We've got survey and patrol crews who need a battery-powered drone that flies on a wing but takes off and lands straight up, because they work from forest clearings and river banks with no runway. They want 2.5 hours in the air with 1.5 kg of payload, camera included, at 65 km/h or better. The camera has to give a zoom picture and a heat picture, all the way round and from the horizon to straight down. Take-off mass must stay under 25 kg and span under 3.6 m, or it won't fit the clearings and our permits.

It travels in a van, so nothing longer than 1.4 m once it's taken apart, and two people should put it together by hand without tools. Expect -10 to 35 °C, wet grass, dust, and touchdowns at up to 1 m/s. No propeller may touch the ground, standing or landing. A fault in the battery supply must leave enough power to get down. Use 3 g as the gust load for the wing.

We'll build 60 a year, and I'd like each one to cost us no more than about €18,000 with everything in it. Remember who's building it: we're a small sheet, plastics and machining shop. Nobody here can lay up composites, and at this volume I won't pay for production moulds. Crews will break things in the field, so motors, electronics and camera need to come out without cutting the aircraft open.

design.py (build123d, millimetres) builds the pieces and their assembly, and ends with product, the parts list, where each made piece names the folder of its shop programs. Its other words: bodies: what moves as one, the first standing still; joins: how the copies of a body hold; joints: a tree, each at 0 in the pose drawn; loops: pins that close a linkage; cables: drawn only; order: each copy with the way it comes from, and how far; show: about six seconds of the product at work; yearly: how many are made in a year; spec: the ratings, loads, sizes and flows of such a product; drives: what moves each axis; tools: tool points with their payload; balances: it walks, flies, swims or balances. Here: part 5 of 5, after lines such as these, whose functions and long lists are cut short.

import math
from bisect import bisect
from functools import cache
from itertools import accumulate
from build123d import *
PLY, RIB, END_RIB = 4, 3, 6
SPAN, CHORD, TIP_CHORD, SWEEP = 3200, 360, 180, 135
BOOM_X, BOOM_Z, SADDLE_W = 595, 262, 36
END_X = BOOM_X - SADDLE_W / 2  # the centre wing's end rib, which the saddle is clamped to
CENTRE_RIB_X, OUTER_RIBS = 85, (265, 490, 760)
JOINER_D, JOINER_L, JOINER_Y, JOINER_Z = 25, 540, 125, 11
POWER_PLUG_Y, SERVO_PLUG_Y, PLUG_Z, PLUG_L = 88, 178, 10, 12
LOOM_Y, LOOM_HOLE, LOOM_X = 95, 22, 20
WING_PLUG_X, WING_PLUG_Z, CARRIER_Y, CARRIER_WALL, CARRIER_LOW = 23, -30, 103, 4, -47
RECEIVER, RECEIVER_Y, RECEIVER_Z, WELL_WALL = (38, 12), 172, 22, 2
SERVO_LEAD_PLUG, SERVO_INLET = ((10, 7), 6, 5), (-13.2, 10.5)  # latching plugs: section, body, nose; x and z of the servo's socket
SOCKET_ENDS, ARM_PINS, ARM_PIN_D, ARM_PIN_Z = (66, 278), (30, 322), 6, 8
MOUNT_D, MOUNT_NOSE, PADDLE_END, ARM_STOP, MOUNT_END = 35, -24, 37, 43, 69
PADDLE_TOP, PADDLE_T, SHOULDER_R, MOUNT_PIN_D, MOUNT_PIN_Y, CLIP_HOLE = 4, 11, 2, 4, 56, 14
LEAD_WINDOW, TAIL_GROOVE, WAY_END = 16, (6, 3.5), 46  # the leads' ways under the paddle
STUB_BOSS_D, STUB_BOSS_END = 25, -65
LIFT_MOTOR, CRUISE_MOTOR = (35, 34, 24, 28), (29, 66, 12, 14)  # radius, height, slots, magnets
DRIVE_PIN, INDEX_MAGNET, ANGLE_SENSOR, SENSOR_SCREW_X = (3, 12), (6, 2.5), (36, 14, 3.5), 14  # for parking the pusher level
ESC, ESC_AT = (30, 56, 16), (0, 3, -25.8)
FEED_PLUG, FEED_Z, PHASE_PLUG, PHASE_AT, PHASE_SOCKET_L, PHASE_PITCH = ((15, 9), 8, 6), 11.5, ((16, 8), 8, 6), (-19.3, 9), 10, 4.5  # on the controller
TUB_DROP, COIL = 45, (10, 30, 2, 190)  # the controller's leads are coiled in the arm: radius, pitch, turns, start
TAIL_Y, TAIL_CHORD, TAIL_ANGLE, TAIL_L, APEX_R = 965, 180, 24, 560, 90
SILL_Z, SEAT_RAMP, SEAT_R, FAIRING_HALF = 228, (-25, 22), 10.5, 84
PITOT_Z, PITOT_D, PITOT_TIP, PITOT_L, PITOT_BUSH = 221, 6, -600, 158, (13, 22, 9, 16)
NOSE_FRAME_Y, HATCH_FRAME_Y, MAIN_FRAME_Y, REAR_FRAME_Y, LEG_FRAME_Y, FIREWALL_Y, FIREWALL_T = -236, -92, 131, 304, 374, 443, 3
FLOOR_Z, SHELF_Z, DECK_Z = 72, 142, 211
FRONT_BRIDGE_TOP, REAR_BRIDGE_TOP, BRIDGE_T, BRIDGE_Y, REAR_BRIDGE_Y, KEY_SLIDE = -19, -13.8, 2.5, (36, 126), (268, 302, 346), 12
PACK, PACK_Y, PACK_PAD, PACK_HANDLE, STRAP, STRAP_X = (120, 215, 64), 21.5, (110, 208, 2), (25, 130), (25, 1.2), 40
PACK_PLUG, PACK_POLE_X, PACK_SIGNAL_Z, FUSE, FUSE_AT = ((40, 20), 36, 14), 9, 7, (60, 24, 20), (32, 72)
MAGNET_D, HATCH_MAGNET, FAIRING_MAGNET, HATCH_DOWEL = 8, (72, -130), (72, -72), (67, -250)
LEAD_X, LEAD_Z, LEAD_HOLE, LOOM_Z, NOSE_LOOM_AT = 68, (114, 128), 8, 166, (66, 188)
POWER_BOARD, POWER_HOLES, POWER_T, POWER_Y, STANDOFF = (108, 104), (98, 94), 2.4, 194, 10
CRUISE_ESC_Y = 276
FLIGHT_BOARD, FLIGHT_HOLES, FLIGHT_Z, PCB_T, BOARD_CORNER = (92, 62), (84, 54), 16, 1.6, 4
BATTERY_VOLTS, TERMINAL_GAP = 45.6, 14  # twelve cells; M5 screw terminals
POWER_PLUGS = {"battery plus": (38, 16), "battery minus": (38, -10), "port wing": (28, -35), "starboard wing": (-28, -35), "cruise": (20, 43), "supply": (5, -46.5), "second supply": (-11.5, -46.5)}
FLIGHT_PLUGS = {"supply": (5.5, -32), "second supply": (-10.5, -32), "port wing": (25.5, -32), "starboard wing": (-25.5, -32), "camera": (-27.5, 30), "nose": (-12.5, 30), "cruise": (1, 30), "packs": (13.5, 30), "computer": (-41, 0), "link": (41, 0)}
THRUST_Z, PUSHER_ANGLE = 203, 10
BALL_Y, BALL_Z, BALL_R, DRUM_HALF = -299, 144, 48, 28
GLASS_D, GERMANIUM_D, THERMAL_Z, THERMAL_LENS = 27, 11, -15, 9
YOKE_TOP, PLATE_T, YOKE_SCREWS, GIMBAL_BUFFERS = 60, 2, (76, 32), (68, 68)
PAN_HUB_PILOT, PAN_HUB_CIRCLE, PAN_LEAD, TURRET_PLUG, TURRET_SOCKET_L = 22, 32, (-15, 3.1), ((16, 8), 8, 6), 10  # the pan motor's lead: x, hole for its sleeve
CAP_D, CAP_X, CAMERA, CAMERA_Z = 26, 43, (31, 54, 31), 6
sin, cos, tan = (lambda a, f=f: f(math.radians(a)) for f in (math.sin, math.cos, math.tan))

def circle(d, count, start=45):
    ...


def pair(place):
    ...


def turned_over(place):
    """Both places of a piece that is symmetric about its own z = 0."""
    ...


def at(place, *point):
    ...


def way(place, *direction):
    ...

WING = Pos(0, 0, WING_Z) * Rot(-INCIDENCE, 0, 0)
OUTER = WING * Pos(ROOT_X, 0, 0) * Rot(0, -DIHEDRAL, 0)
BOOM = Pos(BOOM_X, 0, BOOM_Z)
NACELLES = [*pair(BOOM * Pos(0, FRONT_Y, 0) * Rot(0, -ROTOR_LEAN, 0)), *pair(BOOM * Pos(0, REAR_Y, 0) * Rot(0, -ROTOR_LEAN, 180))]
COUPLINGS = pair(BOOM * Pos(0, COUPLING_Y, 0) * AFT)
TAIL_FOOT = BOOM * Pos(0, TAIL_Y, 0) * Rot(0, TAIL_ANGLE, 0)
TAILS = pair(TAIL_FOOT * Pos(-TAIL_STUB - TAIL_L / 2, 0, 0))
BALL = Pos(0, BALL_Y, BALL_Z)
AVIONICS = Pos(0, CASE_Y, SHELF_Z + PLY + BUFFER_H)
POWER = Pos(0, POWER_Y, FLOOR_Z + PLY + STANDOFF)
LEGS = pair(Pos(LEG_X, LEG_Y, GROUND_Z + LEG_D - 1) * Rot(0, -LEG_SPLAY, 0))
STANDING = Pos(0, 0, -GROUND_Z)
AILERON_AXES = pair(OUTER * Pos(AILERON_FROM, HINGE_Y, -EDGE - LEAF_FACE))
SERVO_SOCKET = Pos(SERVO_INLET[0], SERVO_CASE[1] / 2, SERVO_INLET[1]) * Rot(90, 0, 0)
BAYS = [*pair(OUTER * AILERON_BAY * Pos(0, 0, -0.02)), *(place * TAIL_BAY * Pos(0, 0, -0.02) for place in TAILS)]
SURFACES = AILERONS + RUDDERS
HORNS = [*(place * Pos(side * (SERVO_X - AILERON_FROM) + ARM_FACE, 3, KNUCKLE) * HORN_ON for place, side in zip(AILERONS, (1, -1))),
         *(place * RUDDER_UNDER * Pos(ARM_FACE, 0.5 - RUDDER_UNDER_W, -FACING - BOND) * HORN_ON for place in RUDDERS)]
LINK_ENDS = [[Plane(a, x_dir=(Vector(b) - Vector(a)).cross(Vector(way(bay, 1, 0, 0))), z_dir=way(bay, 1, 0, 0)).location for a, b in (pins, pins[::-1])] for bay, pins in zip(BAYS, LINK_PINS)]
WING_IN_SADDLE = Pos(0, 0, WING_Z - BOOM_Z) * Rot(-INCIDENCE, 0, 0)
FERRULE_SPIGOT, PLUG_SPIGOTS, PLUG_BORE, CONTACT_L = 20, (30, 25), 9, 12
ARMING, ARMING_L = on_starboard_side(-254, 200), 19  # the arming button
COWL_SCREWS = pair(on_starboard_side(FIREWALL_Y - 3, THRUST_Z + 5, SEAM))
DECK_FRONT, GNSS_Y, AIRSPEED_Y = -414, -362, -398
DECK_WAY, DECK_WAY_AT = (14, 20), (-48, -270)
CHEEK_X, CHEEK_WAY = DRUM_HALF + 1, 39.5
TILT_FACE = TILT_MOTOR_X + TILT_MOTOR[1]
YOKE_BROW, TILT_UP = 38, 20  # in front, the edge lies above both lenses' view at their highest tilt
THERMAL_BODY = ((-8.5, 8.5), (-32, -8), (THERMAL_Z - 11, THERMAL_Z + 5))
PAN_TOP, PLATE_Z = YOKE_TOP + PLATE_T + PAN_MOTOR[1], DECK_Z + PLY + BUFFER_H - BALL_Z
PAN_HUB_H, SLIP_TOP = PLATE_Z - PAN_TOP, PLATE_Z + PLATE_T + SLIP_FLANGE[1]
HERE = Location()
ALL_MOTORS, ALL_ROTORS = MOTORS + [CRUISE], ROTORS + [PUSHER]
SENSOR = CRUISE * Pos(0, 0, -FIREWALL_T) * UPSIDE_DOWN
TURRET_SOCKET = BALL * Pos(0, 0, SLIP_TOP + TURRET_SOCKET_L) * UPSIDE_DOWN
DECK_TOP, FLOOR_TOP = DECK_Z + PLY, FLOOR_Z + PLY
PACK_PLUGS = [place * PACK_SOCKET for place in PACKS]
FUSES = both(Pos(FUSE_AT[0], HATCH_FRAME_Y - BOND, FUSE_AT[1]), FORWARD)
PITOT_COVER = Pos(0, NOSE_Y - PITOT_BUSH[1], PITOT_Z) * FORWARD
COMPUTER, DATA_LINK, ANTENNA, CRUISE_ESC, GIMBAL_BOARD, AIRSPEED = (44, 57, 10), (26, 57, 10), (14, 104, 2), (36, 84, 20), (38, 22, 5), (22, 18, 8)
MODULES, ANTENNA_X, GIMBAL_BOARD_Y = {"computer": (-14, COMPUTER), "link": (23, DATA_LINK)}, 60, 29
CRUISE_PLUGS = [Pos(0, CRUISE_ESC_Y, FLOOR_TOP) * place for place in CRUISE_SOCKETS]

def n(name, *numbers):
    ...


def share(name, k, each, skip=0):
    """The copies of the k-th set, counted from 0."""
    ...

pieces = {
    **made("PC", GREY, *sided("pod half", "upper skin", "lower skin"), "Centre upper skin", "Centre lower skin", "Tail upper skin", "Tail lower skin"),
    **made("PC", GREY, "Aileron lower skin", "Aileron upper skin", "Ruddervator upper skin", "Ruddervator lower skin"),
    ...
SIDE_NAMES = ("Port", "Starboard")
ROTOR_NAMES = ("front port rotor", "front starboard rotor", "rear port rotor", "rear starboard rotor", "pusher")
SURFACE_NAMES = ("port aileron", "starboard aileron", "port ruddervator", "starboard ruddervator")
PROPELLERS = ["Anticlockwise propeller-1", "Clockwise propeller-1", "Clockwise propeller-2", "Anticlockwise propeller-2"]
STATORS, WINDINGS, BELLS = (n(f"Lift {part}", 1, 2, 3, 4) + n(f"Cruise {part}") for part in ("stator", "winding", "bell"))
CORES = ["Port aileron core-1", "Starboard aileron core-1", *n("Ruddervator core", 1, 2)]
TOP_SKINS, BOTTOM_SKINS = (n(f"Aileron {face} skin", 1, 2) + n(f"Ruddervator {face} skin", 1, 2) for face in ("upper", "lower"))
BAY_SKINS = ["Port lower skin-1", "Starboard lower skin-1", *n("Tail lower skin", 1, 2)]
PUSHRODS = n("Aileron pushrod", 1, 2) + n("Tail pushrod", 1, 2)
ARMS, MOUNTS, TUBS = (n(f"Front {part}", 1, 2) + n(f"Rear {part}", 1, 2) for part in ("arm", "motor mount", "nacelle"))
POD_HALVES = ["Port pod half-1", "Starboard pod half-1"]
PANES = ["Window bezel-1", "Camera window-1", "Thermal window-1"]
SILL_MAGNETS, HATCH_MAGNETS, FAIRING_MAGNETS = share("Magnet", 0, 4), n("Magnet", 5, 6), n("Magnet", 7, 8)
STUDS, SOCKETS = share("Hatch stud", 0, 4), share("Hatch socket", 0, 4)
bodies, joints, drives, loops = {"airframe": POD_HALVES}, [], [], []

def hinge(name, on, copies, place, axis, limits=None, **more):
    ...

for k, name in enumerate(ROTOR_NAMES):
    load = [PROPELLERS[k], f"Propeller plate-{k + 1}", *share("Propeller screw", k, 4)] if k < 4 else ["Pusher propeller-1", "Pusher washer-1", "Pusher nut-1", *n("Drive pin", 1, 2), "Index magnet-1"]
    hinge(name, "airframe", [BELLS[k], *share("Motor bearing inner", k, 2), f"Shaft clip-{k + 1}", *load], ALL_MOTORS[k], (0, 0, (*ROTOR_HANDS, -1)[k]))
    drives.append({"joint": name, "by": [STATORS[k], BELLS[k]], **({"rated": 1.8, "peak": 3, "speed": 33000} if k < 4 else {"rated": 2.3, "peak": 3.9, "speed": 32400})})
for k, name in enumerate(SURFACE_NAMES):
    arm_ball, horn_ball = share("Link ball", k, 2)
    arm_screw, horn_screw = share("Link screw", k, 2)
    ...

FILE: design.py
hinge("camera pan", "airframe", ["Pan rotor-1", "Slip ring rotor-1", "Yoke lid-1", "Gimbal controller-1", "Motor yoke-1", "Bearing yoke-1", *n("Yoke cap", 1, 2), "Tilt stator-1", "Tilt bearing outer-1", *n("Gimbal screw", 1, 2, 3), *n("Camera screw", 1, 2, 3), *share("Cover screw", 0, 4, 24)], BALL * Pos(0, 0, YOKE_TOP + 4), (0, 0, 1))
hinge("camera tilt", "camera pan", ["Camera ball-1", "Ball lid-1", *PANES, "Zoom camera-1", "Thermal camera-1", "Tilt rotor-1", "Tilt bearing inner-1", *n("Gimbal screw", 4, 5, 6), *n("Camera screw", 4, 5)], BALL, (1, 0, 0), [-TILT_UP, 100])
drives += [{"joint": "camera pan", "by": ["Pan stator-1", "Pan rotor-1"], "rated": 0.1, "peak": 0.15, "speed": 100}, {"joint": "camera tilt", "by": ["Tilt stator-1", "Tilt rotor-1"], "rated": 0.03, "peak": 0.05, "speed": 100}]
bodies["hatch"] = ["Hatch-1", "Hatch rim-1", *STUDS, *HATCH_MAGNETS, *n("Hatch dowel", 1, 2)]
joints.append({"name": "hatch", "type": "slide", "on": "airframe", "moves": "hatch", "at": at(STANDING, 0, HATCH_DOWEL[1], SILL_Z), "axis": [0, 0, 1], "range": [0, 150], "loose": True})
bodies["pitot cover"] = ["Pitot cover-1", "Streamer-1"]
joints.append({"name": "pitot cover", "type": "slide", "on": "airframe", "moves": "pitot cover", "at": at(STANDING * PITOT_COVER, 0, 0, 40), "axis": [0, -1, 0], "range": [0, 100], "loose": True})

# ---------------------------------------------------------------- what holds it together

# Blind-mate connectors, lock pins and bushes are bonded with wing and tail rigged, so that they line up
# Machine screws without a lock nut or patch go in with thread-locking compound
# Aluminium is bonded on its anodised face, and to carbon over a ply of glass cloth
joins = []


def join(these, those, how="glue"):
    as_list = lambda names: [names] if isinstance(names, str) else names
    joins.extend([a, b, how] for a in as_list(these) for b in as_list(those))


join(POD_HALVES, ["Nose frame-1", "Hatch frame-1", "Main frame-1", "Rear frame-1", "Leg frame-1", "Leg block-1", "Motor bulkhead-1", "Front keel strap-1", "Rear keel strap-1", "Chin strap-1", "Tray rail-1", "Camera deck-1", "Sill-1", "Nose cap-1", "Nose leg-1"])
join(*POD_HALVES)
join("Keel beam-1", ["Hatch frame-1", "Main frame-1", "Battery tray-1"])
join("Front keel strap-1", ["Keel beam-1", "Nose frame-1", "Hatch frame-1", "Main frame-1"])
join("Rear keel strap-1", ["Main frame-1", "Rear frame-1", "Leg frame-1"])
join("Motor bulkhead-1", "Nut ring-1")
join("Nut ring-1", share("Ring nut", 0, 4), "press")
join("Cruise bell-1", n("Drive pin", 1, 2), "press")
join("Cruise bell-1", "Index magnet-1")
join(n("Longeron", 1, 2), ["Nose frame-1", "Hatch frame-1", "Main frame-1", "Rear frame-1", "Sill-1", "Front bridge-1", "Rear bridge-1"])
join("Main frame-1", ["Battery tray-1", "Equipment tray-1", *n("Power socket", 1, 2)])
join("Rear frame-1", ["Equipment tray-1", "Tray rail-1"])
join("Rear frame-1", n("Link antenna", 1, 2))  # on foam tape
join("Tray rail-1", "Nut strip-1")
join("Nut strip-1", n("Rail nut", 1, 2), "press")
join("Hatch frame-1", "Battery tray-1")
join("Hatch frame-1", n("Fuse", 1, 2))  # on silicone, which peels off for service
join("Camera deck-1", ["Nose frame-1", "Airspeed sensor-1", "Satellite receiver-1"])  # sensor and receiver on foam tape
join("Starboard pod half-1", "Arming button-1")  # held by its own nut
join("Sill-1", SILL_MAGNETS + SOCKETS)
join("Hatch rim-1", ["Hatch-1", *STUDS, *HATCH_MAGNETS, *n("Hatch dowel", 1, 2)])
join("Root fairing-1", FAIRING_MAGNETS)
for below, above in zip(SILL_MAGNETS[-2:], FAIRING_MAGNETS):
    join(below, above, "magnet")
join("Rear bridge-1", "Wing post-1")
join("Leg block-1", ["Leg frame-1", *n("Leg", 1, 2)])
join("Nose leg-1", "Nose foot-1")
join("Pitot bush-1", ["Nose cap-1", "Pitot probe-1"])
join("Avionics case-1", ["Computer module-1", "Data link-1"])  # on heat-conducting tape
join("Receiver well-1", "Satellite receiver-2")  # on silicone, which peels off for service
join("Equipment tray-1", "Cruise controller-1")  # on foam tape
join("Cruise controller-1", ["Phase plug-5", "Servo lead plug-5"], "snap")
join(n("Battery strap", 1, 2), ["Battery tray-1", *n("Battery pack", 1, 2)], "tie")  # closed with hook and loop
CENTRE_SKINS, CENTRE_SPARS = ["Centre upper skin-1", "Centre lower skin-1"], ["Front box channel-1", "Rear box channel-1", "Centre aft spar-1"]
LUGS, CENTRE_RIBS, CENTRE_CORES, END_RIBS = (n(name, 1, 2) for name in ("Root lug", "Centre rib", "Centre core", "Centre end rib"))
CENTRE_FORMERS, CENTRE_FILLERS = LUGS + CENTRE_RIBS + CENTRE_CORES + END_RIBS, ["Centre nose strip-1", *n("Trailing core", 1, 2), "Receiver well-1"]
join(CENTRE_SKINS, CENTRE_SPARS + CENTRE_FORMERS + CENTRE_FILLERS)
join(*CENTRE_SKINS)
join("Centre sleeve-1", CENTRE_FORMERS)
join("Rear box channel-1", LUGS + CENTRE_RIBS)
join("Centre aft spar-1", CENTRE_RIBS)
join(CENTRE_SPARS, END_RIBS)
join("Centre lower skin-1", "Plug carrier-1")
join("Spine-1", "Centre upper skin-1")
join("Centre lower skin-1", n("Grommet", 1, 2), "snap")
for k, side in enumerate(SIDE_NAMES, 1):
    join(f"Root lug-{k}", f"Cable bush-{k}")
    skins, ribs = [f"{side} upper skin-1", f"{side} lower skin-1"], [f"{rib} rib-{k}" for rib in ("Root", "Sleeve", "Middle", "Aileron", "Tip")]
    join(f"{side} pod half-1", f"{side} air duct-1")
    join(f"Leg-{k}", [f"Leg foot-{k}", f"Leg fairing-{k}"])
    join(f"Battery pack-{k}", f"Pack plug-{k}", "snap")
    join(f"Battery pack-{k}", f"Battery pad-{k}")
    join(f"Centre end rib-{k}", [f"Wing bush-{k}", f"Power socket-{k + 2}", *n("Boom spigot", k, k + 2)])
    join(f"Wing bush-{k}", f"Ball-lock pin-{k}", "snap")
    join(skins, [f"{side} {part}-1" for part in ("main spar", "aft spar", "tip", "nose strip", "stringer")] + [*ribs[:2], ribs[4]])
    for face in ("upper", "lower"):
        join(f"{side} {face} liner-1", [f"{side} {face} skin-1", *ribs[1:4]])
    join(*skins)
    join([f"{side} main spar-1", f"{side} aft spar-1"], ribs[1:4])
    join(f"Outer sleeve-{k}", [*ribs[:2], f"Joiner-{k}"])
    join(ribs[0], [f"Wing lock pin-{k}", f"Servo plug-{k}"])
    join(skins[1], share("Fixed leaf", k - 1, 4))
    join(f"{side} saddle-1", [f"Front arm-{k}", f"Rear arm-{k}", f"Power plug-{k}", f"Servo socket-{k}", *n("Arm pin", k, k + 2)])
    join(f"Tail stub-{k}", [f"Rear motor mount-{k}", f"Coupling ferrule-{k}"])
    join(f"Coupling ferrule-{k}", f"Tail socket-{k}")
    join(f"Coupling plug-{k}", [f"Tail contact-{k}", f"Tail tube-{k}"])
    join(f"Tail root-{k}", [f"Tail tube-{k}", f"Tail spar-{k}"])
    join(f"Tail spar-{k}", [f"{side} apex-1", f"Tail core-{k}"])
    join([f"Tail upper skin-{k}", f"Tail lower skin-{k}"], [f"Tail root-{k}", f"{side} apex-1", f"Tail web-{k}", f"Tail core-{k}"])
    join(f"Tail web-{k}", share("Fixed leaf", k + 1, 4))
    join(f"Tail upper skin-{k}", [f"Tail lower skin-{k}", *share("Fixed leaf", k + 1, 4)])
join("Port apex-1", ["Apex lock pin-1", "Apex dowel-1"])
join("Starboard apex-1", "Lock bush-1")
for k in range(4):
    join(ARMS[k], [MOUNTS[k], f"Boom cuff-{k + 1}", f"Nacelle cowl-{k + 1}"])
    join(MOUNTS[k], f"Mount pin-{k + 1}")
    join(TUBS[k], f"Lift controller-{k + 1}")  # on foam tape
    join(f"Lift controller-{k + 1}", [f"Feed plug-{k + 1}", f"Phase plug-{k + 1}"], "snap")
    join(f"Servo-{k + 1}", f"Servo lead plug-{k + 1}", "snap")
    join(CORES[k], [TOP_SKINS[k], BOTTOM_SKINS[k]])
    join((BOTTOM_SKINS if k < 2 else TOP_SKINS)[k], share("Moving leaf", k, 4))
    join(BOTTOM_SKINS[k], f"Horn-{k + 1}")
    join(BAY_SKINS[k], f"Servo frame-{k + 1}")
for k in range(5):
    join(STATORS[k], share("Motor bearing outer", k, 2), "press")
    join(BELLS[k], share("Motor bearing inner", k, 2), "press")
    join(BELLS[k], f"Shaft clip-{k + 1}", "snap")
join("Yoke lid-1", "Gimbal controller-1")  # on foam tape
join("Pan hub-1", "Lead sleeve-1")
join("Slip ring-1", "Turret socket-1")
join("Turret socket-1", "Turret plug-1", "snap")
join("Motor yoke-1", "Yoke cap-1")  # both caps on silicone, which peels off for service
join("Bearing yoke-1", ["Yoke cap-2", "Tilt bearing outer-1"])
join("Ball lid-1", "Tilt bearing inner-1")
join("Camera ball-1", ["Ball lid-1", *PANES, "Thermal camera-1"])  # on silicone, which peels off for service

# ---------------------------------------------------------------- order of assembly

order = []
X, Y, Z = Vector(1, 0, 0), Vector(0, 1, 0), Vector(0, 0, 1)


def put(copies, toward=None, travel=60, place=HERE):
    """One step; toward is where the copies come from, in the frame of place."""
    step = {"put": [copies] if isinstance(copies, str) else list(copies)}
    return {**step, "from": way(place, *toward), "travel": travel} if toward else step


def moved(copies, *path, place=HERE):
    return {**put(copies), "path": [way(place, *move) for move in path]}


def group(name, *work):
    order.append({"group": name, "steps": list(work)})
    return "@" + name


def motor(k):
    """Motors are bought whole; these steps are their maker's."""
    place, rings = ALL_MOTORS[k], lambda i: [f"Motor bearing {ring}-{2 * k + i}" for ring in ("outer", "inner")]
    return group(f"{ROTOR_NAMES[k]} motor", put([STATORS[k], WINDINGS[k]]), put(rings(1), -Z, 10, place), put(rings(2), Z, 10, place), put(BELLS[k], Z, 65, place), put(f"Shaft clip-{k + 1}", -X, 14, ALL_ROTORS[k]))


def controls(k, out):
    """The steps that hang a control surface and link it to its servo."""
    bay, name, leaves = BAYS[k], SURFACE_NAMES[k], [share(f"{kind} leaf", k, 4) for kind in ("Fixed", "Moving")]
    hinges = lambda toward, place: [put(both_leaves, toward, 20, place) for both_leaves in zip(*leaves)]
    core = [put(BOTTOM_SKINS[k]), put(CORES[k], Z, 30, SURFACES[k]), *(hinges(Z, SURFACES[k]) if k > 1 else []), put(TOP_SKINS[k], Z, 30, SURFACES[k]), put(f"Horn-{k + 1}", Y, 20, HORNS[k])]
    surface = group(name, *core)
    servo = group(f"{name} servo", put(f"Servo cover-{k + 1}"), put([f"Servo-{k + 1}", f"Servo arm-{k + 1}"], Z, 30, bay), put(share("Cover screw", k, 2, 16), X, 10, bay), put(f"Servo lead plug-{k + 1}", Y, 15, bay))
    ends = list(zip(share("Link end", k, 2), share("Link ball", k, 2)))
    link = group(f"{name} pushrod", put(PUSHRODS[k]), *(put(part, -Y, 12, place) for nut, end, place in zip(share("Link nut", k, 2), ends, LINK_ENDS[k]) for part in (nut, end)))
    return [*(hinges(-Z, AILERON_AXES[k]) if k < 2 else []), put(surface, out, 60, SURFACES[k]), put(servo, -Z, 30, bay), put(share("Cover screw", k, 4), -Z, 10, bay), put(link, X, 20, bay), put(share("Link screw", k, 2), X, 12, bay), put(f"Link nut-{k + 9}", Z, 5, HORNS[k])]


def outer_wing(k, side, out):
    place, i = pair(OUTER)[k], k + 1
    frame = group(f"{side} wing root", put(f"Outer sleeve-{i}"), put(f"Root rib-{i}", -out, 20, WING), put(f"Sleeve rib-{i}", out, 20, WING), put(f"Wing lock pin-{i}", out, 70, WING), put(f"Servo plug-{i}", -out, 20, WING))
    return group(f"{side} wing", put(f"{side} lower skin-1"), put([*(f"{side} {part}-1" for part in ("main spar", "aft spar", "lower liner", "nose strip", "stringer")), f"Servo frame-{i}"], Z, 70, place), put(frame, Z, 70, place),
                 put([f"{rib} rib-{i}" for rib in ("Middle", "Aileron", "Tip")], Z, 60, place), put(f"{side} upper liner-1", Z, 40, place), put(f"{side} upper skin-1", Z, 60, place), put(f"{side} tip-1", out, 20, place), put(f"Joiner-{i}", -out, 290, WING), *controls(k, Y + Z))


def boom(k, side, out):
    """Each controller is plugged in while its tub hangs below the mount."""
    work = [put(f"{side} saddle-1"), put(f"Power plug-{k + 1}", -out, 20, WING), put(f"Servo socket-{k + 1}", out, 20, WING)]
    for j in (k, k + 2):
        place, i = NACELLES[j], j + 1
        tub = group(f"{ROTOR_NAMES[j]} nacelle", put(TUBS[j]), put(f"Lift controller-{i}", Z, 40, place), *(moved(f"{name} plug-{i}", (0, back, 0), (0, 0, 40), place=place) for name, back in (("Feed", 7), ("Phase", -7))))
        work += [put(ARMS[j], -Y, 100, place), put(f"Arm pin-{i}", X, 45, place), put(f"Boom cuff-{i}", -Y, 330, place), put(MOUNTS[j], -Y, 35, place), put(f"Mount pin-{i}", X, 40, place), put(f"Nacelle cowl-{i}", Z, 30, place),
                 put(motor(j), Z, 30, place), put(share("Lift motor screw", j, 4), -Z, 16, place), put(tub, -Z, TUB_DROP, place), put(share("Nacelle screw", j, 2), -Z, 35, place),
                 put(PROPELLERS[j], Z, 20, place), put(f"Propeller plate-{i}", Z, 10, place), put(share("Propeller screw", j, 4), Z, 20, place)]
    i = k + 1
    return group(f"{side} boom", *work, put(f"Tail stub-{i}", Y, 30), put(f"Coupling ferrule-{i}", Y, 30), put(f"Tail socket-{i}", Y, 50), put(f"Coupling ring-{i}", Y, 25))


def tail_half(k, side, out):
    place, i = TAILS[k], k + 1
    spar_set = group(f"{side} tail spar", put(f"Tail spar-{i}"), put(f"Tail core-{i}", X, TAIL_L + 20, place))
    lock = [put(["Apex lock pin-1", "Apex dowel-1"], -X, 20)] if k == 0 else [put("Lock bush-1", X, 25)]
    return group(f"{side} tail", put(f"Tail lower skin-{i}"), put([f"Tail web-{i}", f"Servo frame-{i + 2}"], Z, 30, place), put(spar_set, Z, 30, place), put(f"Tail upper skin-{i}", Z, 30, place), *controls(k + 2, Y),
                 put(f"Tail root-{i}", out, 30, place), put(f"{side} apex-1", -out, 30, place), *lock, put(f"Tail tube-{i}", -Y, 130), put(f"Coupling nut-{i}", -Y, 30), put(f"Coupling plug-{i}", -Y, 50), put(f"Tail contact-{i}", -Y, 15))


power = group("power tray", put("Equipment tray-1"), put([*share("Standoff", 0, 4), "Cruise controller-1"], Z), put(share("Tray screw", 0, 4), -Z, 12))
rail = group("tray rail", put("Nut strip-1"), put(n("Rail nut", 1, 2), -Z, 10), put("Tray rail-1", Z, 10))
avionics = group("avionics", put("Avionics case-1"), put(["Computer module-1", "Data link-1"], Z), put("Flight board-1", Z), put(share("Board screw", 1, 4), Z, 25), put("Avionics lid-1", Z), put(share("Board screw", 2, 4), Z, 12),
                 put(share("Case buffer", 0, 4), -Z, 12), put("Avionics tray-1", -Z), put(share("Tray screw", 1, 4), -Z, 12))
deck = group("nose deck", put("Camera deck-1"), put("Nose frame-1", Y, 20), put([*share("Gimbal buffer", 0, 4), "Airspeed sensor-1", "Satellite receiver-1"], Z),
             put(share("Tray screw", 2, 4), -Z, 12), put("Gimbal plate-1", Z), put(share("Buffer nut", 0, 4), Z, 12))
shells = [group(f"{side} pod shell", put(f"{side} pod half-1"), put(f"{side} air duct-1", -out, 40), *[put("Chin strap-1", -X, 20)] * (side == "Port")) for side, out in zip(SIDE_NAMES, (X, -X))]
legs = group("leg frame", put("Leg frame-1"), put("Leg block-1", Y))
cameras = group("cameras", put("Zoom camera-1"), put("Ball lid-1", -X, 20), put(n("Camera screw", 4, 5), -X, 20))
gimbal_top = group("pan drive", put("Yoke lid-1"), put(["Pan stator-1", "Pan rotor-1"], Z, 20), put(n("Gimbal screw", 1, 2, 3), -Z, 10), put("Pan hub-1", Z, 20), put("Lead sleeve-1", Z, 15), put(n("Hub screw", 1, 2, 3), Z, 15),
                   put(["Slip ring-1", "Slip ring rotor-1"], Z, 35), put("Slip ring screw-1", X, 15), put("Turret socket-1", Z, 10), put("Gimbal controller-1", -Z, 10))
cheek = group("bearing yoke", put("Bearing yoke-1"), put(["Tilt bearing outer-1", "Tilt bearing inner-1"], X, 10))
gimbal = group("camera", put("Camera ball-1"), *(put(pane, -Y, 10) for pane in PANES), put(["Tilt stator-1", "Tilt rotor-1"], X, 20), put(n("Gimbal screw", 4, 5, 6), -X, 55),
               moved("Thermal camera-1", (0, 14, 0), (-55, 0, 0)), put(cameras, -X, 55), put("Motor yoke-1", X, 40), put(n("Camera screw", 1, 2, 3), X, 20),
               put(cheek, -X, 40), put("Yoke cap-1", X, 10), put("Yoke cap-2", -X, 10), put(gimbal_top, Z, 20), put(share("Cover screw", 0, 4, 24), Z, 10))
end_ribs = [group(f"{side} end rib", put(f"Centre end rib-{i}"), put(n("Boom spigot", i, i + 2), -out, 20, WING), put([f"Wing bush-{i}", f"Power socket-{i + 2}"], out, 30, WING)) for i, side, out in zip((1, 2), SIDE_NAMES, (X, -X))]
lugs = [group(f"{side} root lug", put(f"Root lug-{i}"), put(f"Cable bush-{i}", out, 20, WING)) for i, side, out in zip((1, 2), SIDE_NAMES, (X, -X))]
threaded_on = [put(name, -X if k % 2 else X, END_X, WING) for k, name in enumerate(lugs + CENTRE_RIBS + CENTRE_CORES + end_ribs)]
spar_tube = group("centre sleeve", put("Centre sleeve-1"), *threaded_on[:-2], *(put(spar, Y * side, 20, WING) for spar, side in zip(CENTRE_SPARS[::-1], (1, -1, -1))), *threaded_on[-2:])
carrier = group("plug carrier", put("Plug carrier-1"), put(n("Floating plug", 1, 2), -Y, 40, WING), put("Plug retainer-1", -Y, 20, WING), put(share("Retainer screw", 0, 4), -Y, 20, WING))
studs = [group(f"{side} wing stud", put(f"Wing stud-{i}"), put(f"Stud washer-{i}", Z, 20, WING), put(f"Stud spring-{i}", Z, 20, WING)) for i, side in enumerate(SIDE_NAMES, 1)]
centre = group("centre wing", put("Centre lower skin-1"), put(n("Grommet", 1, 2), -Z, 10, WING), put(CENTRE_FILLERS, Z, 70, WING), put(spar_tube, Z, 70, WING), put("Centre upper skin-1", Z, 60, WING), put("Spine-1", Z, 40, WING),
               *(put(stud, -Z, 20, WING) for stud in studs), put(carrier, -Z, 20, WING), put("Satellite receiver-2", -Z, 50, WING))
wings, booms, tails = ([build(k, side.lower().title(), out) for k, (side, out) in enumerate(zip(SIDE_NAMES, (X, -X)))] for build in (outer_wing, boom, tail_half))
tail = group("tail", put(tails[0]), put(tails[1], -X, 40), put("Lock screw-1", Z, 15))
hatch = group("hatch", put("Hatch rim-1"), put(STUDS, Z, 15), put([*HATCH_MAGNETS, *n("Hatch dowel", 1, 2)], -Z, 10), put("Hatch-1", Z, 20))
sill = group("sill", put("Sill-1"), put(SOCKETS, -Z, 10), put(SILL_MAGNETS, Z, 10))
fairing = group("root fairing", put("Root fairing-1"), put(FAIRING_MAGNETS, -Z, 10))
packs = [group(f"{name} pack", put(f"Battery pack-{k}"), put(f"Battery pad-{k}", Z, 10)) for k, name in enumerate(("lower", "upper"), 1)]
bulkhead = group("motor bulkhead", put("Nut ring-1"), put(share("Ring nut", 0, 4), -Y, 10), put("Motor bulkhead-1", Y, 30))
cruise = group("cruise drive", put(motor(4)), put(n("Drive pin", 1, 2), Y, 10), put("Index magnet-1", -Y, 10), put("Firewall-1", -Y, 10), put(share("Cruise motor screw", 0, 4), -Y, 12), put("Angle sensor-1", -Y, 10), put(n("Sensor screw", 1, 2), -Y, 10))
rear_bridge = group("rear bridge", put("Rear bridge-1"), put("Wing post-1", -Z, 25, WING))

PACK_RUN = 139  # forward, to come under the hatch

order += [
    put("Battery tray-1"), put("Keel beam-1", -Z, 20), put("Hatch frame-1", -Y, 20), put("Main frame-1", Y, 20), put(n("Power socket", 1, 2), Y, 20, WING), put(power, Y, 20), put("Rear frame-1", Y, 20), put(rail, -Y, 20),
    put(n("Longeron", 1, 2), Y, 560), put(deck, -Z, 30), put(sill, Z, 30), put("Front bridge-1", Z), put(rear_bridge, Z),
    *(step for k, out in enumerate((X, -X), 1) for step in (put(n("Bridge screw", k, k + 2, k + 4), out, 25), moved(n("Bridge nut", k, k + 2, k + 4), -10 * out, -30 * Z, 60 * out))),
    # The keel's straps go on the open frames, and each shell laps onto them from its side
    put("Front keel strap-1", -Z, 20), put("Rear keel strap-1", -Z, 20), put(legs, Z, 40), put(shells[0], X, 100), put(bulkhead, -X, 80), put(shells[1], -X, 100),
    put("Arming button-1", Z, 25, ARMING), put("Nose cap-1", -Y, 20), put("Pitot bush-1", -Y, 25), put("Pitot probe-1", -Y, 90),
    put("Nose leg-1", -Z, 20), put("Nose foot-1", -Z, 10), *(put(f"{part}-{k + 1}", -Z, 90, leg) for k, leg in enumerate(LEGS) for part in ("Leg", "Leg foot")), put(n("Leg fairing", 1, 2), Y, 20),
    # What is serviced goes into the closed pod, by its open end, its wing seat, its hatch and its camera well
    # The cruise drive's two plugs go ahead of it on their leads, through the bulkhead and the windows of leg frame and rear frame
    moved(["Phase plug-5", "Servo lead plug-5"], (0, 25, 0), (0, 0, 100), (0, 200, 0)),
    put(cruise, Y, 30), put(share("Firewall screw", 0, 4), Y, 24), put("Tail cowl-1", Y, 120), *(put(f"Cowl screw-{k}", Z, 10, place) for k, place in enumerate(COWL_SCREWS, 1)),
    # All propellers are fitted in the shop, with a key and a spanner, and travel so
    put("Pusher propeller-1", Y, 40), put("Pusher washer-1", Y, 20), put("Pusher nut-1", Y, 20),
    *(moved(f"Link antenna-{k}", 14 * Y, -12 * out, 200 * Z) for k, out in enumerate((X, -X), 1)),
    moved("Power board-1", (0, 0, 70), (0, 3, 0), (0, 0, 120)), put(share("Board screw", 0, 4), Z, 12),
    moved(avionics, (0, PLY + 0.2, 0), (0, 9, 30), (0, 0, 54), (0, -6, 0), (0, 0, 50)), put(n("Rail screw", 1, 2), Z, 15), put(n("Fuse", 1, 2), -Y, 20),
    put(gimbal, -Z, 130), put(n("Turret screw", 1, 2, 3), Z, 12), put("Turret plug-1", Z, 15),
    # In the field, by hand: the packs first, whose weight steadies the pod; the centre wing's slide makes its connections; both booms before the outer wings
    moved(packs[0], (0, 0, PACK[2] + 2), (0, -PACK_RUN, 0), (0, 0, 180)), moved(packs[1], (0, 0, 2), (0, -PACK_RUN, 0), (0, 0, 180)), {**put(n("Battery strap", 1, 2)), "in_place": "wound"},
    moved(centre, (0, -KEY_SLIDE, 0), (0, 0, 80), place=WING), put("Wing screw-1", Z, 50, WING),
    *(step for k, out in enumerate((X, -X)) for step in (put(booms[k], out, 30), put(n("Boom screw", k + 1, k + 3), out, 45))),
    *(step for k, out in enumerate((X, -X)) for step in (put(wings[k], out, 290), put(f"Ball-lock pin-{k + 1}", -Z, 25, WING))), put(tail, Y, 50),
    put(n("Pack plug", 1, 2), -Y, 20), put(fairing, -Y, 80), put(hatch, Z), put(bodies["pitot cover"], -Y, 100),
]

# ---------------------------------------------------------------- wiring


def lead(d, finish, *corners, body="airframe"):
    """A cable along straight runs, with a bend radius of four diameters at each corner, or the widest that they leave room for."""
    p = [Vector(at(STANDING, *c)) for c in corners]
    runs = [b - a for a, b in zip(p, p[1:])]
    need = [0, *(tan(a.get_angle(b) / 2) + 0.01 for a, b in zip(runs, runs[1:])), 0]
    through = [(p[0], runs[0])]
    for k, (a, b) in enumerate(zip(runs, runs[1:]), 1):
        radius = min(0.98 * a.length / (need[k - 1] + need[k]), 0.98 * b.length / (need[k] + need[k + 1]), 4 * d)
        through += [(p[k] - a.normalized() * radius * need[k], a), (p[k] + b.normalized() * radius * need[k], b)]
    return {"d": d, "finish": finish, "through": [[body, tuple(spot), tuple(heading.normalized())] for spot, heading in through + [(p[-1], runs[-1])]]}


def on(place, *points):
    return [at(place, *point) for point in points]


def each_side(d, finish, *corners):
    return [lead(d, finish, *((side * x, y, z) for x, y, z in corners)) for side in (1, -1)]


PLUS, MINUS, LOOM, HOSE = "#b3261e rubber", "black rubber", "grey rubber", "white rubber"
AWG_8, AWG_10, AWG_14, PHASE_D, LOOM_D, SERVO_D, BUS_D, COAX_D = 6.4, 4.8, 3.2, 3, 3.2, 3.2, 2.8, 1.4  # looms, servo and bus cables have four cores or more
SENSOR_D, WING_LOOM_D, SUPPLY_LOOM_D = 2.2, 4.2, {"supply": 6, "second supply": 4}  # 20 AWG for 12 V, 5 V and their returns
POLES, POLE_PITCH = ((1, PLUS), (-1, MINUS)), 12


def power_pad(name, dx=0.0, up=0.0):
    return at(POWER, POWER_PLUGS[name][0] + dx, POWER_PLUGS[name][1], POWER_T + up)


def flight_plug(name, d, out=0.0):
    """A point on the line out of a connector's mouth."""
    x, y = FLIGHT_PLUGS[name]
    return at(AVIONICS, x + (0 if y else math.copysign(out, x)), y + (math.copysign(out, y) if y else 0), FLIGHT_Z + PCB_T + d / 2)


def battery_leads():
    """Each pack has its own plug, fuse, pair of leads and bus lead, the lower one's pair to starboard; in the bay they lie below the packs' way."""
    leads = []
    for plug, holder, side, drop in zip(PACK_PLUGS, FUSES[::-1], (-1, 1), (22, 44)):
        tail = lambda pole, out=0: at(plug, -pole * PACK_POLE_X, 0, -PACK_PLUG[1] - out)
        fuse = lambda end, y=None: (side * (FUSE_AT[0] + end * (FUSE[0] / 2 - 10)), y or at(holder, 0, 0, FUSE[2])[1], FUSE_AT[1])
        turn = tail(1, drop)[1]
        leads.append(lead(AWG_8, PLUS, tail(1), tail(1, drop), fuse(-1, turn), fuse(-1)))
        turn = tail(-1, 22)[1]
        for (pole, colour), pad, z, start in zip(POLES, ("battery plus", "battery minus"), LEAD_Z, ([fuse(1), fuse(1, turn + 10)], [tail(-1), tail(-1, 22)])):
            x, y, _ = power_pad(pad, 3.5 * side)
            cross = [(LEAD_X, y - 42, z), (x, y, z)] if side > 0 else [(-LEAD_X, y, z), (x, y, z)]
            leads.append(lead(AWG_8, colour, *start, (side * LEAD_X, start[1][1], z), *cross, power_pad(pad, 3.5 * side)))
        start, turn = (at(plug, 0, PACK_SIGNAL_Z, -PACK_PLUG[1] - out) for out in (0, 12))
        x, y, z = flight_plug("packs", SENSOR_D, 27 - 2 * side)
        leads.append(lead(SENSOR_D, LOOM, start, turn, (LEAD_X, turn[1], LOOM_Z + 1.3 * side), (LEAD_X, y, LOOM_Z + 1.3 * side), (x + 1.3 * side, y, z), (x + 1.3 * side, *flight_plug("packs", SENSOR_D)[1:])))
    return leads


def wing_leads():
    """From the boards to the pod's sockets, and from the wing's plugs to its end ribs and its receiver."""
    leads = []
    socket = lambda x, out=0: at(WING, x, MAIN_FRAME_Y + PLUG_L + out, WING_PLUG_Z)
    for pole, colour in POLES:
        x, (_, y, _) = WING_PLUG_X + pole * POLE_PITCH, power_pad("port wing")
        pad = lambda up: power_pad("port wing", TERMINAL_GAP / 2 * pole, up)
        leads += each_side(AWG_10, colour, pad(0), pad(24), (x, y, SHELF_Z - 4), (x, y, socket(x, 16)[2]), socket(x))
    x, y, z = flight_plug("port wing", WING_LOOM_D, 19)
    leads += each_side(WING_LOOM_D, LOOM, flight_plug("port wing", WING_LOOM_D), (x, y, z), (WING_PLUG_X, y, socket(x, 14)[2]), socket(WING_PLUG_X))
    for pole, colour, d in ((1, PLUS, AWG_10), (-1, MINUS, AWG_10), (0, LOOM, WING_LOOM_D)):
        x, y, end = WING_PLUG_X + pole * POLE_PITCH, LOOM_Y - 5 * pole, POWER_PLUG_Y - pole * POLE_PITCH
        leads += each_side(d, colour, *on(WING, (x, MAIN_FRAME_Y - PLUG_L, WING_PLUG_Z), (LOOM_X + 2 * pole, y, WING_PLUG_Z), (LOOM_X, y - 1, PLUG_Z + 4), (CENTRE_RIB_X + 40, y - 6, PLUG_Z + 2), (END_X - 150, y - 6, PLUG_Z), (END_X - 70, end, PLUG_Z), (END_X - PLUG_L, end, PLUG_Z)))
    x, low = 5 - LOOM_X, -8
    return leads + [lead(SENSOR_D, LOOM, *on(WING, (-17, MAIN_FRAME_Y - PLUG_L, WING_PLUG_Z + 3.5), (x, LOOM_Y, WING_PLUG_Z + 3.5), (x, LOOM_Y, low), (-8.5, JOINER_Y, low), (-8.5, RECEIVER_Y - 5, low + 2), (-8.5, RECEIVER_Y - 5, RECEIVER_Z)))]


def coil(nacelle, start):
    """The corners of a service loop in an arm, from an angle about it; it gives 75 mm."""
    radius, pitch, turns, y = COIL
    return on(nacelle, *((radius / cos(30) * sin(start + 60 * k), y - pitch * k / 6, -radius / cos(30) * cos(start + 60 * k)) for k in range(6 * turns + 1)))


def boom_leads():
    """From each saddle's plug to both speed controllers, the aileron's socket and the tail's."""
    back, low, leads = PLUG_L - SADDLE_W / 2, PADDLE_TOP - PADDLE_T - 4.2, []
    in_saddle = lambda *points: on(BOOM * WING_IN_SADDLE, *points)
    for pole, colour, d in ((1, PLUS, AWG_14), (-1, MINUS, AWG_14), (0, LOOM, BUS_D)):
        y, x = POWER_PLUG_Y - pole * POLE_PITCH, -3.4 * pole
        for nacelle, end, ahead in ((NACELLES[0], SOCKET_ENDS[0], 1), (NACELLES[2], SOCKET_ENDS[1], -1)):
            run = on(BOOM, (x + 5, y - 7 * ahead, -4 + 2 * ahead), (x + 2, end - 14 * ahead, -5), (x, end - 60 * ahead, -5))
            leads += each_side(d, colour, *in_saddle((back, y - 2 * ahead, PLUG_Z + 2), (x + 10, y - 2 * ahead, PLUG_Z + 2)), *run, *coil(nacelle, -60 * ahead * pole), *on(nacelle, (ahead * x, MOUNT_END + 20, low), (ahead * x, ESC_AT[1] + ESC[1] / 2 + FEED_PLUG[1], low)))
    leads += each_side(SERVO_D, LOOM, *in_saddle((back, POWER_PLUG_Y, PLUG_Z + 3.5), (5.5, POWER_PLUG_Y, PLUG_Z + 3.5), (2, JOINER_Y - 16, 29), (-6, JOINER_Y + 20, 29), (-8, SERVO_PLUG_Y, PLUG_Z), (-back, SERVO_PLUG_Y, PLUG_Z)))
    groove = PADDLE_TOP - PADDLE_T + TAIL_GROOVE[1] - 2
    leads += each_side(SERVO_D, LOOM, *in_saddle((back, POWER_PLUG_Y + 5, PLUG_Z - 4), (13, POWER_PLUG_Y + 5, PLUG_Z - 4)), *on(BOOM, (-5, JOINER_Y - 10, -9), (-4, SOCKET_ENDS[1] - 60, -9), (3, SOCKET_ENDS[1], -8.6)),
                       *on(NACELLES[2], (0, COIL[3] + 40, -8), (0, COIL[3] + 10, 0), (0, MOUNT_END + 50, 0), (0, MOUNT_END + 15, groove), (0, -WAY_END, groove), (0, STUB_BOSS_END - 20, 0)), at(COUPLINGS[0], 0, 0, -PLUG_SPIGOTS[0] - CONTACT_L))
    # The phases go round the controller's nose, 110 mm and more, where the dropped tub needs 80
    (hole, _), last = circle(2 * LIFT_MOTOR[0] - 14, 8, 0)[:2]
    nose, plug = ESC_AT[1] - ESC[1] / 2 - 4.5, ESC_AT[1] + PHASE_AT[1] - PHASE_PLUG[1]
    for nacelle in NACELLES:
        for pole, (x, y) in zip((1, 0, -1), ((hole, -PHASE_D / 2), (hole, PHASE_D / 2), last)):
            z = ESC_AT[2] + ESC[2] / 2 + pole * PHASE_PITCH
            leads.append(lead(PHASE_D, MINUS, *on(nacelle, (PHASE_AT[0], plug, z), (PHASE_AT[0], nose, z), (10, nose, z), (hole - 4, -16, z), (x, y, z), (x, y, PADDLE_TOP + 7.5))))
    return leads


def servo_leads():
    """Each ends in a plug at its servo, after a loose fold that lets the cover come 80 mm out."""
    leads = []
    inlet = lambda k, out: at(BAYS[k] * SERVO_SOCKET, 0, 0, -SERVO_LEAD_PLUG[1] - out)
    for k, side in enumerate((1, -1)):
        wing, tail, root = pair(OUTER)[k], TAILS[k], turned_over(TAIL_FOOT)[k]
        _, y, z = at(wing.inverse(), *inlet(k, 10))
        fold = [(PLUG_L, SERVO_PLUG_Y, PLUG_Z), (60, SERVO_PLUG_Y, PLUG_Z), (OUTER_RIBS[0], SERVO_PLUG_Y - 15, 10), (295, SERVO_PLUG_Y - 15, 10), (295, 115, 8), (325, 115, 8), (325, y - 2, z)]
        leads.append(lead(SERVO_D, LOOM, *on(wing, *((side * u, v, w) for u, v, w in fold)), inlet(k, 10), inlet(k, 0)))
        fold = [(200, 88), (160, 45), (50, 45), (50, 72), (110, 72), (110, 99)]
        leads.append(lead(SERVO_D, LOOM, at(COUPLINGS[k], 0, 0, CONTACT_L - PLUG_SPIGOTS[0]), at(root, 0, 88, 0), *on(tail, *((side * u, v, 0) for u, v in fold)), inlet(k + 2, 10.5), inlet(k + 2, 0)))
    return leads

def pod_leads():
    """Cruise drive, supply of the avionics, antennas, and the two looms to the nose."""
    front, rear, top = CRUISE_ESC_Y - CRUISE_ESC[0] / 2, CRUISE_ESC_Y + CRUISE_ESC[0] / 2, FLOOR_TOP + CRUISE_ESC[2]
    leads = []
    for pole, colour in POLES:
        x, y, z = power_pad("cruise", TERMINAL_GAP / 2 * pole, 34)
        leads.append(lead(AWG_10, colour, power_pad("cruise", TERMINAL_GAP / 2 * pole), (x, y, z), (x, front + 12, z), (x, front + 12, top)))
    for pole, (x, z) in zip((-1, 0, 1), circle(2 * CRUISE_MOTOR[0] - 8, 8, 225)[:3]):
        plug = at(CRUISE_PLUGS[0], pole * PHASE_PITCH, 0, -PHASE_PLUG[1])
        leads.append(lead(4, MINUS, plug, (plug[0], rear + 26, plug[2]), (plug[0], LEG_FRAME_Y - 20, THRUST_Z - 12), (x, FIREWALL_Y - 30, THRUST_Z + z), (x, FIREWALL_Y + FIREWALL_T, THRUST_Z + z)))
    plug = at(CRUISE_PLUGS[1], 0, 0, -SERVO_LEAD_PLUG[1])
    leads.append(lead(SENSOR_D, LOOM, plug, (plug[0], rear + 26, plug[2]), (plug[0], LEG_FRAME_Y - 20, THRUST_Z - 6), (0, FIREWALL_Y - 30, THRUST_Z), at(SENSOR, 0, 0, 2 * ANGLE_SENSOR[2])))
    for name, d in SUPPLY_LOOM_D.items():
        x, y, z = flight_plug(name, d, 3 * d + 9)
        leads.append(lead(d, LOOM, power_pad(name), power_pad(name, up=20), (x, y, z - 40), (x, y, z + 2), flight_plug(name, d)))
    x, y, z = flight_plug("cruise", BUS_D, 48)
    leads.append(lead(BUS_D, LOOM, flight_plug("cruise", BUS_D), (x, y, z), (x, y, top)))
    for name, (x, size) in MODULES.items():
        side, turn = math.copysign(1, x), flight_plug(name, 1.2, 11.5)
        leads.append(lead(1.2, LOOM, flight_plug(name, 1.2), turn, (*turn[:2], turn[2] - 10), at(AVIONICS, x + side * size[0] / 2, 0, turn[2] - 10 - AVIONICS.position.Z)))
    front = -COMPUTER[1] / 2
    leads.append(lead(1.2, LOOM, *on(AVIONICS, (0, front, 8), (0, front - 6, 8), (18, front - 6, 8), (18, front, 8))))
    for side, x in ((1, 31), (-1, 26)):
        edge = side * (ANTENNA_X - ANTENNA[0] / 2)
        leads.append(lead(COAX_D, MINUS, *on(AVIONICS, (x, DATA_LINK[1] / 2, 8), (x, 35, 8), (x, 35, 24), (x, 70, 30)), (edge - 14 * side, REAR_FRAME_Y - 14, 186), (edge - 12 * side, REAR_FRAME_Y + PLY + 1, 186), (edge, REAR_FRAME_Y + PLY + 1, 186)))
    (x, y), z = DECK_WAY_AT, DECK_TOP + 6
    plug = at(TURRET_SOCKET, 0, 0, -TURRET_PLUG[1])
    ends = {"camera": [(x, y + 5, z + 24), (-22, BALL_Y + 14, plug[2] + 11), (0, BALL_Y, plug[2] + 11), plug], "nose": [(x, y - 2, z), (x, BALL_Y - 40, z), (-RECEIVER[0] / 2 - 14, GNSS_Y, z), (-RECEIVER[0] / 2, GNSS_Y, z)]}
    for (name, end), out, up in zip(ends.items(), (24, 34), (1.7, -1.7)):
        turn, nose_x, nose_z = flight_plug(name, LOOM_D, out), -NOSE_LOOM_AT[0], NOSE_LOOM_AT[1] + up
        leads.append(lead(LOOM_D, LOOM, flight_plug(name, LOOM_D), turn, (-LEAD_X, turn[1], LOOM_Z + up), (-LEAD_X, NOSE_FRAME_Y + 50, LOOM_Z + up), (nose_x, NOSE_FRAME_Y + 14, nose_z), (nose_x, NOSE_FRAME_Y - 8, nose_z), (x, end[0][1], nose_z), *end))
    leads.append(lead(BUS_D, LOOM, (0, GNSS_Y - RECEIVER[0] / 2, z - 2), (0, AIRSPEED_Y + AIRSPEED[1] / 2, z - 2)))
    start, turn, beside = flight_plug("nose", 1.6), flight_plug("nose", 1.6, 38), 2.6
    leads.append(lead(1.6, LOOM, (start[0] + beside, *start[1:]), (turn[0] + beside, *turn[1:]), (-LEAD_X - beside, turn[1], LOOM_Z), (-LEAD_X - beside, NOSE_FRAME_Y + 50, LOOM_Z), (nose_x - beside, NOSE_FRAME_Y + 14, NOSE_LOOM_AT[1]),
                      (nose_x - beside, NOSE_FRAME_Y - 12, NOSE_LOOM_AT[1]), (x + 4, NOSE_FRAME_Y - 12, NOSE_LOOM_AT[1] + 2), *on(ARMING, (0, 0, -ARMING_L - 14), (0, 0, -ARMING_L))))
    return leads + each_side(3, HOSE, (1.5, PITOT_TIP + PITOT_L, PITOT_Z), (1.5, PITOT_TIP + PITOT_L + 10, PITOT_Z), (5, AIRSPEED_Y - 18, z - 2), (5, AIRSPEED_Y - AIRSPEED[1] / 2, z - 2))


def camera_leads():
    """Inside the yoke every lead is plugged into the controller under the lid, and is long enough to lay the lid aside."""
    inner, front, (x, _) = YOKE_TOP - GIMBAL_BOARD[2] / 2, GIMBAL_BOARD_Y - GIMBAL_BOARD[1] / 2, PAN_LEAD
    down = lambda side, end: on(BALL, *((side * u, v, w) for u, v, w in ((GIMBAL_BOARD[0] / 2, 22, inner), (26, 22, inner), (26, -2, inner), (12, -14, inner), (12, -26, inner), (28, -24, inner), (CHEEK_WAY - 2, 0, inner - 8), (CHEEK_WAY, 0, 20), (CHEEK_WAY, 0, 0), (end, 0, 0))))
    trunnion = lead(1.6, LOOM, *down(-1, CHEEK_X), body="camera pan")
    trunnion["through"].append(["camera tilt", at(STANDING * BALL, -CAMERA[0] / 2, 0, 0), (1, 0, 0)])
    return [lead(1.6, LOOM, *on(BALL, (x, 0, PAN_TOP), (x, 0, SLIP_TOP + 2), (-TURRET_PLUG[0][0] / 2, 0, SLIP_TOP + 2))),
            *(lead(1, colour, *on(BALL, (u, 0, YOKE_TOP), (u, 0, inner - 1.5), (u, front, inner - 1.5)), body="camera pan") for u, colour in ((-1.1, LOOM), (0, PLUS), (1.1, MINUS))),
            lead(1.6, LOOM, *down(1, TILT_FACE), body="camera pan"),
            trunnion, lead(1.2, LOOM, *on(BALL, (0, 6, CAMERA_Z - CAMERA[2] / 2), (0, 6, THERMAL_Z - 3), (0, THERMAL_BODY[1][1], THERMAL_Z - 3)), body="camera tilt")]


# Cables are sleeved where they pass metal edges, and tied to frames and ribs; sleeves, ties and ring terminals are not drawn
# Rails
#   45.6 V, 74 A in hover, 227 A peak in transition (4 x 42 A, 55 A, 4 A of converters): two packs in parallel, so 114 A peak each through a keyed 180 A plug, a 150 A fuse and an 8 AWG pair,
#     to 250 A terminals on the power board. The plugs isolate all. Each controller reports its current by CAN
#   Each pack reports its own current, cell voltages, temperature and charge by its bus lead, and closes its output switch only onto a dead rail or one within 0.5 V of its own (9 A between packs)
#     The lanes arm only while both packs report and both give current, which shows a blown fuse or a loose plug; if one drops out in flight they hold the other to 150 A, twice the hover, and land
#   12 V port, 5 A: step-down on the power board, by the supply loom; two servos, gimbal and cameras
#   12 V starboard, 5 A: step-down on the power board, by the second supply loom; two servos, data link, and the flight board's own 5 V reserve
#   5 V, 4 A: step-down on the power board, by the supply loom; computer and, joined with the reserve by diodes, the lanes (3.3 V each), receivers and airspeed sensor. Each accessory has its own fuse
# Two CAN buses at 500 kbit/s, each a line from one boom's end to the other's, with branches under 1 m. Every lane and every motor controller is on both
#   Bus 1: port servos, nose and lower pack; 120 ohm in the port tail servo and the rear starboard controller
#   Bus 2: starboard servos, rear receiver and upper pack; 120 ohm in the starboard tail servo and the rear port controller
# Arming. The momentary button closes to ground and needs no supply. Each lane reads it through a resistor of its own and latches the state; only a press and release on the ground changes it
#   A motor runs only while two lanes command it by CAN and its inhibit line is low. Port boom, starboard boom and cruise controller each have their own line, fed by all three lanes through resistors,
#   so two disarmed lanes cut all five drives, and no one lane, open wire, chafe to ground or blown accessory fuse stops any
# What drives or reads each part, and its cable
#   Lift motors, 18 A in hover, 42 A peak: 80 A controller in the nacelle, three phases by the phase plug; 14 AWG pair, both buses and the inhibit line from the saddle's plug to the feed plug, 10 AWG through the centre wing
#   Cruise motor, 13 A, 55 A peak: 100 A controller on the equipment tray, three phases by a phase plug; 10 AWG pair from the power board, both buses and its inhibit line from the flight board
#   Angle sensor: own lead and plug to the cruise controller, which parks the pinned propeller level; its disc clears the ground at any angle, parked or not
#   Servos, 1.8 A peak each: own driver and position sensor; 12 V and CAN by the wing loom, then the servo plug or the tail coupling, and the plug on the servo
#   Pan and tilt motors with their encoders, 1 A: gimbal controller, on a serial line of its own; camera loom, turret plug and slip ring, which also carry both cameras' supply and video
#   Front satellite receiver with the compass, and airspeed sensor (two hoses to the pitot probe), each on its own fuse: nose loom. Arming button: own lead to the nose socket
#   Rear satellite receiver (the pair gives the heading; its compass lies by the power leads and is switched off): starboard wing plug
#   Computer and data link: flight board; video from computer to data link; two coaxial leads to the antennas
cables = [*battery_leads(), *wing_leads(), *boom_leads(), *servo_leads(), *pod_leads(), *camera_leads()]

spin = lambda names, turns: {name: 360 * turns for name in names}

product = {
    "name": "VTOL fixed-wing hybrid drone",
    "yearly": 60,
    "balances": True,
    "pieces": pieces,
    "bodies": bodies,
    "joins": joins,
    "joints": joints,
    "loops": loops,
    "drives": drives,
    "tools": [{"on": "Camera deck-1", "at": at(STANDING, 0, BALL_Y, DECK_Z), "payload_kg": 1.5}],
    "cables": cables,
    "order": order,
    "show": [
        {"move": {"pitot cover": 100}, "seconds": 0.6},
        {"move": dict(zip(SURFACE_NAMES, (10, -30, 25, 25))), "seconds": 0.7},
        {"move": dict(zip(SURFACE_NAMES, (-30, 10, -25, -25))), "seconds": 0.7},
        {"move": {**spin(ROTOR_NAMES[:4], 4), **dict(zip(SURFACE_NAMES, (-10, -10, 0, 0))), "camera tilt": 80}, "seconds": 1.6, "steady": True},
        {"move": {**spin(ROTOR_NAMES[:4], 7), "pusher": 720, "camera pan": 120, "camera tilt": 30}, "seconds": 1.2, "steady": True},
        {"move": {"pusher": 2160, "camera pan": 0, "camera tilt": 0, **dict(zip(SURFACE_NAMES, (0, 0, 0, 0)))}, "seconds": 1.4, "steady": True},
    ],
    "spec": {
        "grams": 20000, "size": [SPAN, None, None], "volts": BATTERY_VOLTS, "watts": 595, "run_hours": 2.5,
        # Full thrust of a lift rotor and of the pusher
        "loads": [*({"on": stator, "newtons": 90, "way": [0, 0, 1]} for stator in STATORS[:4]), {"on": STATORS[4], "newtons": 110, "way": [0, -1, 0]}],
    },
}
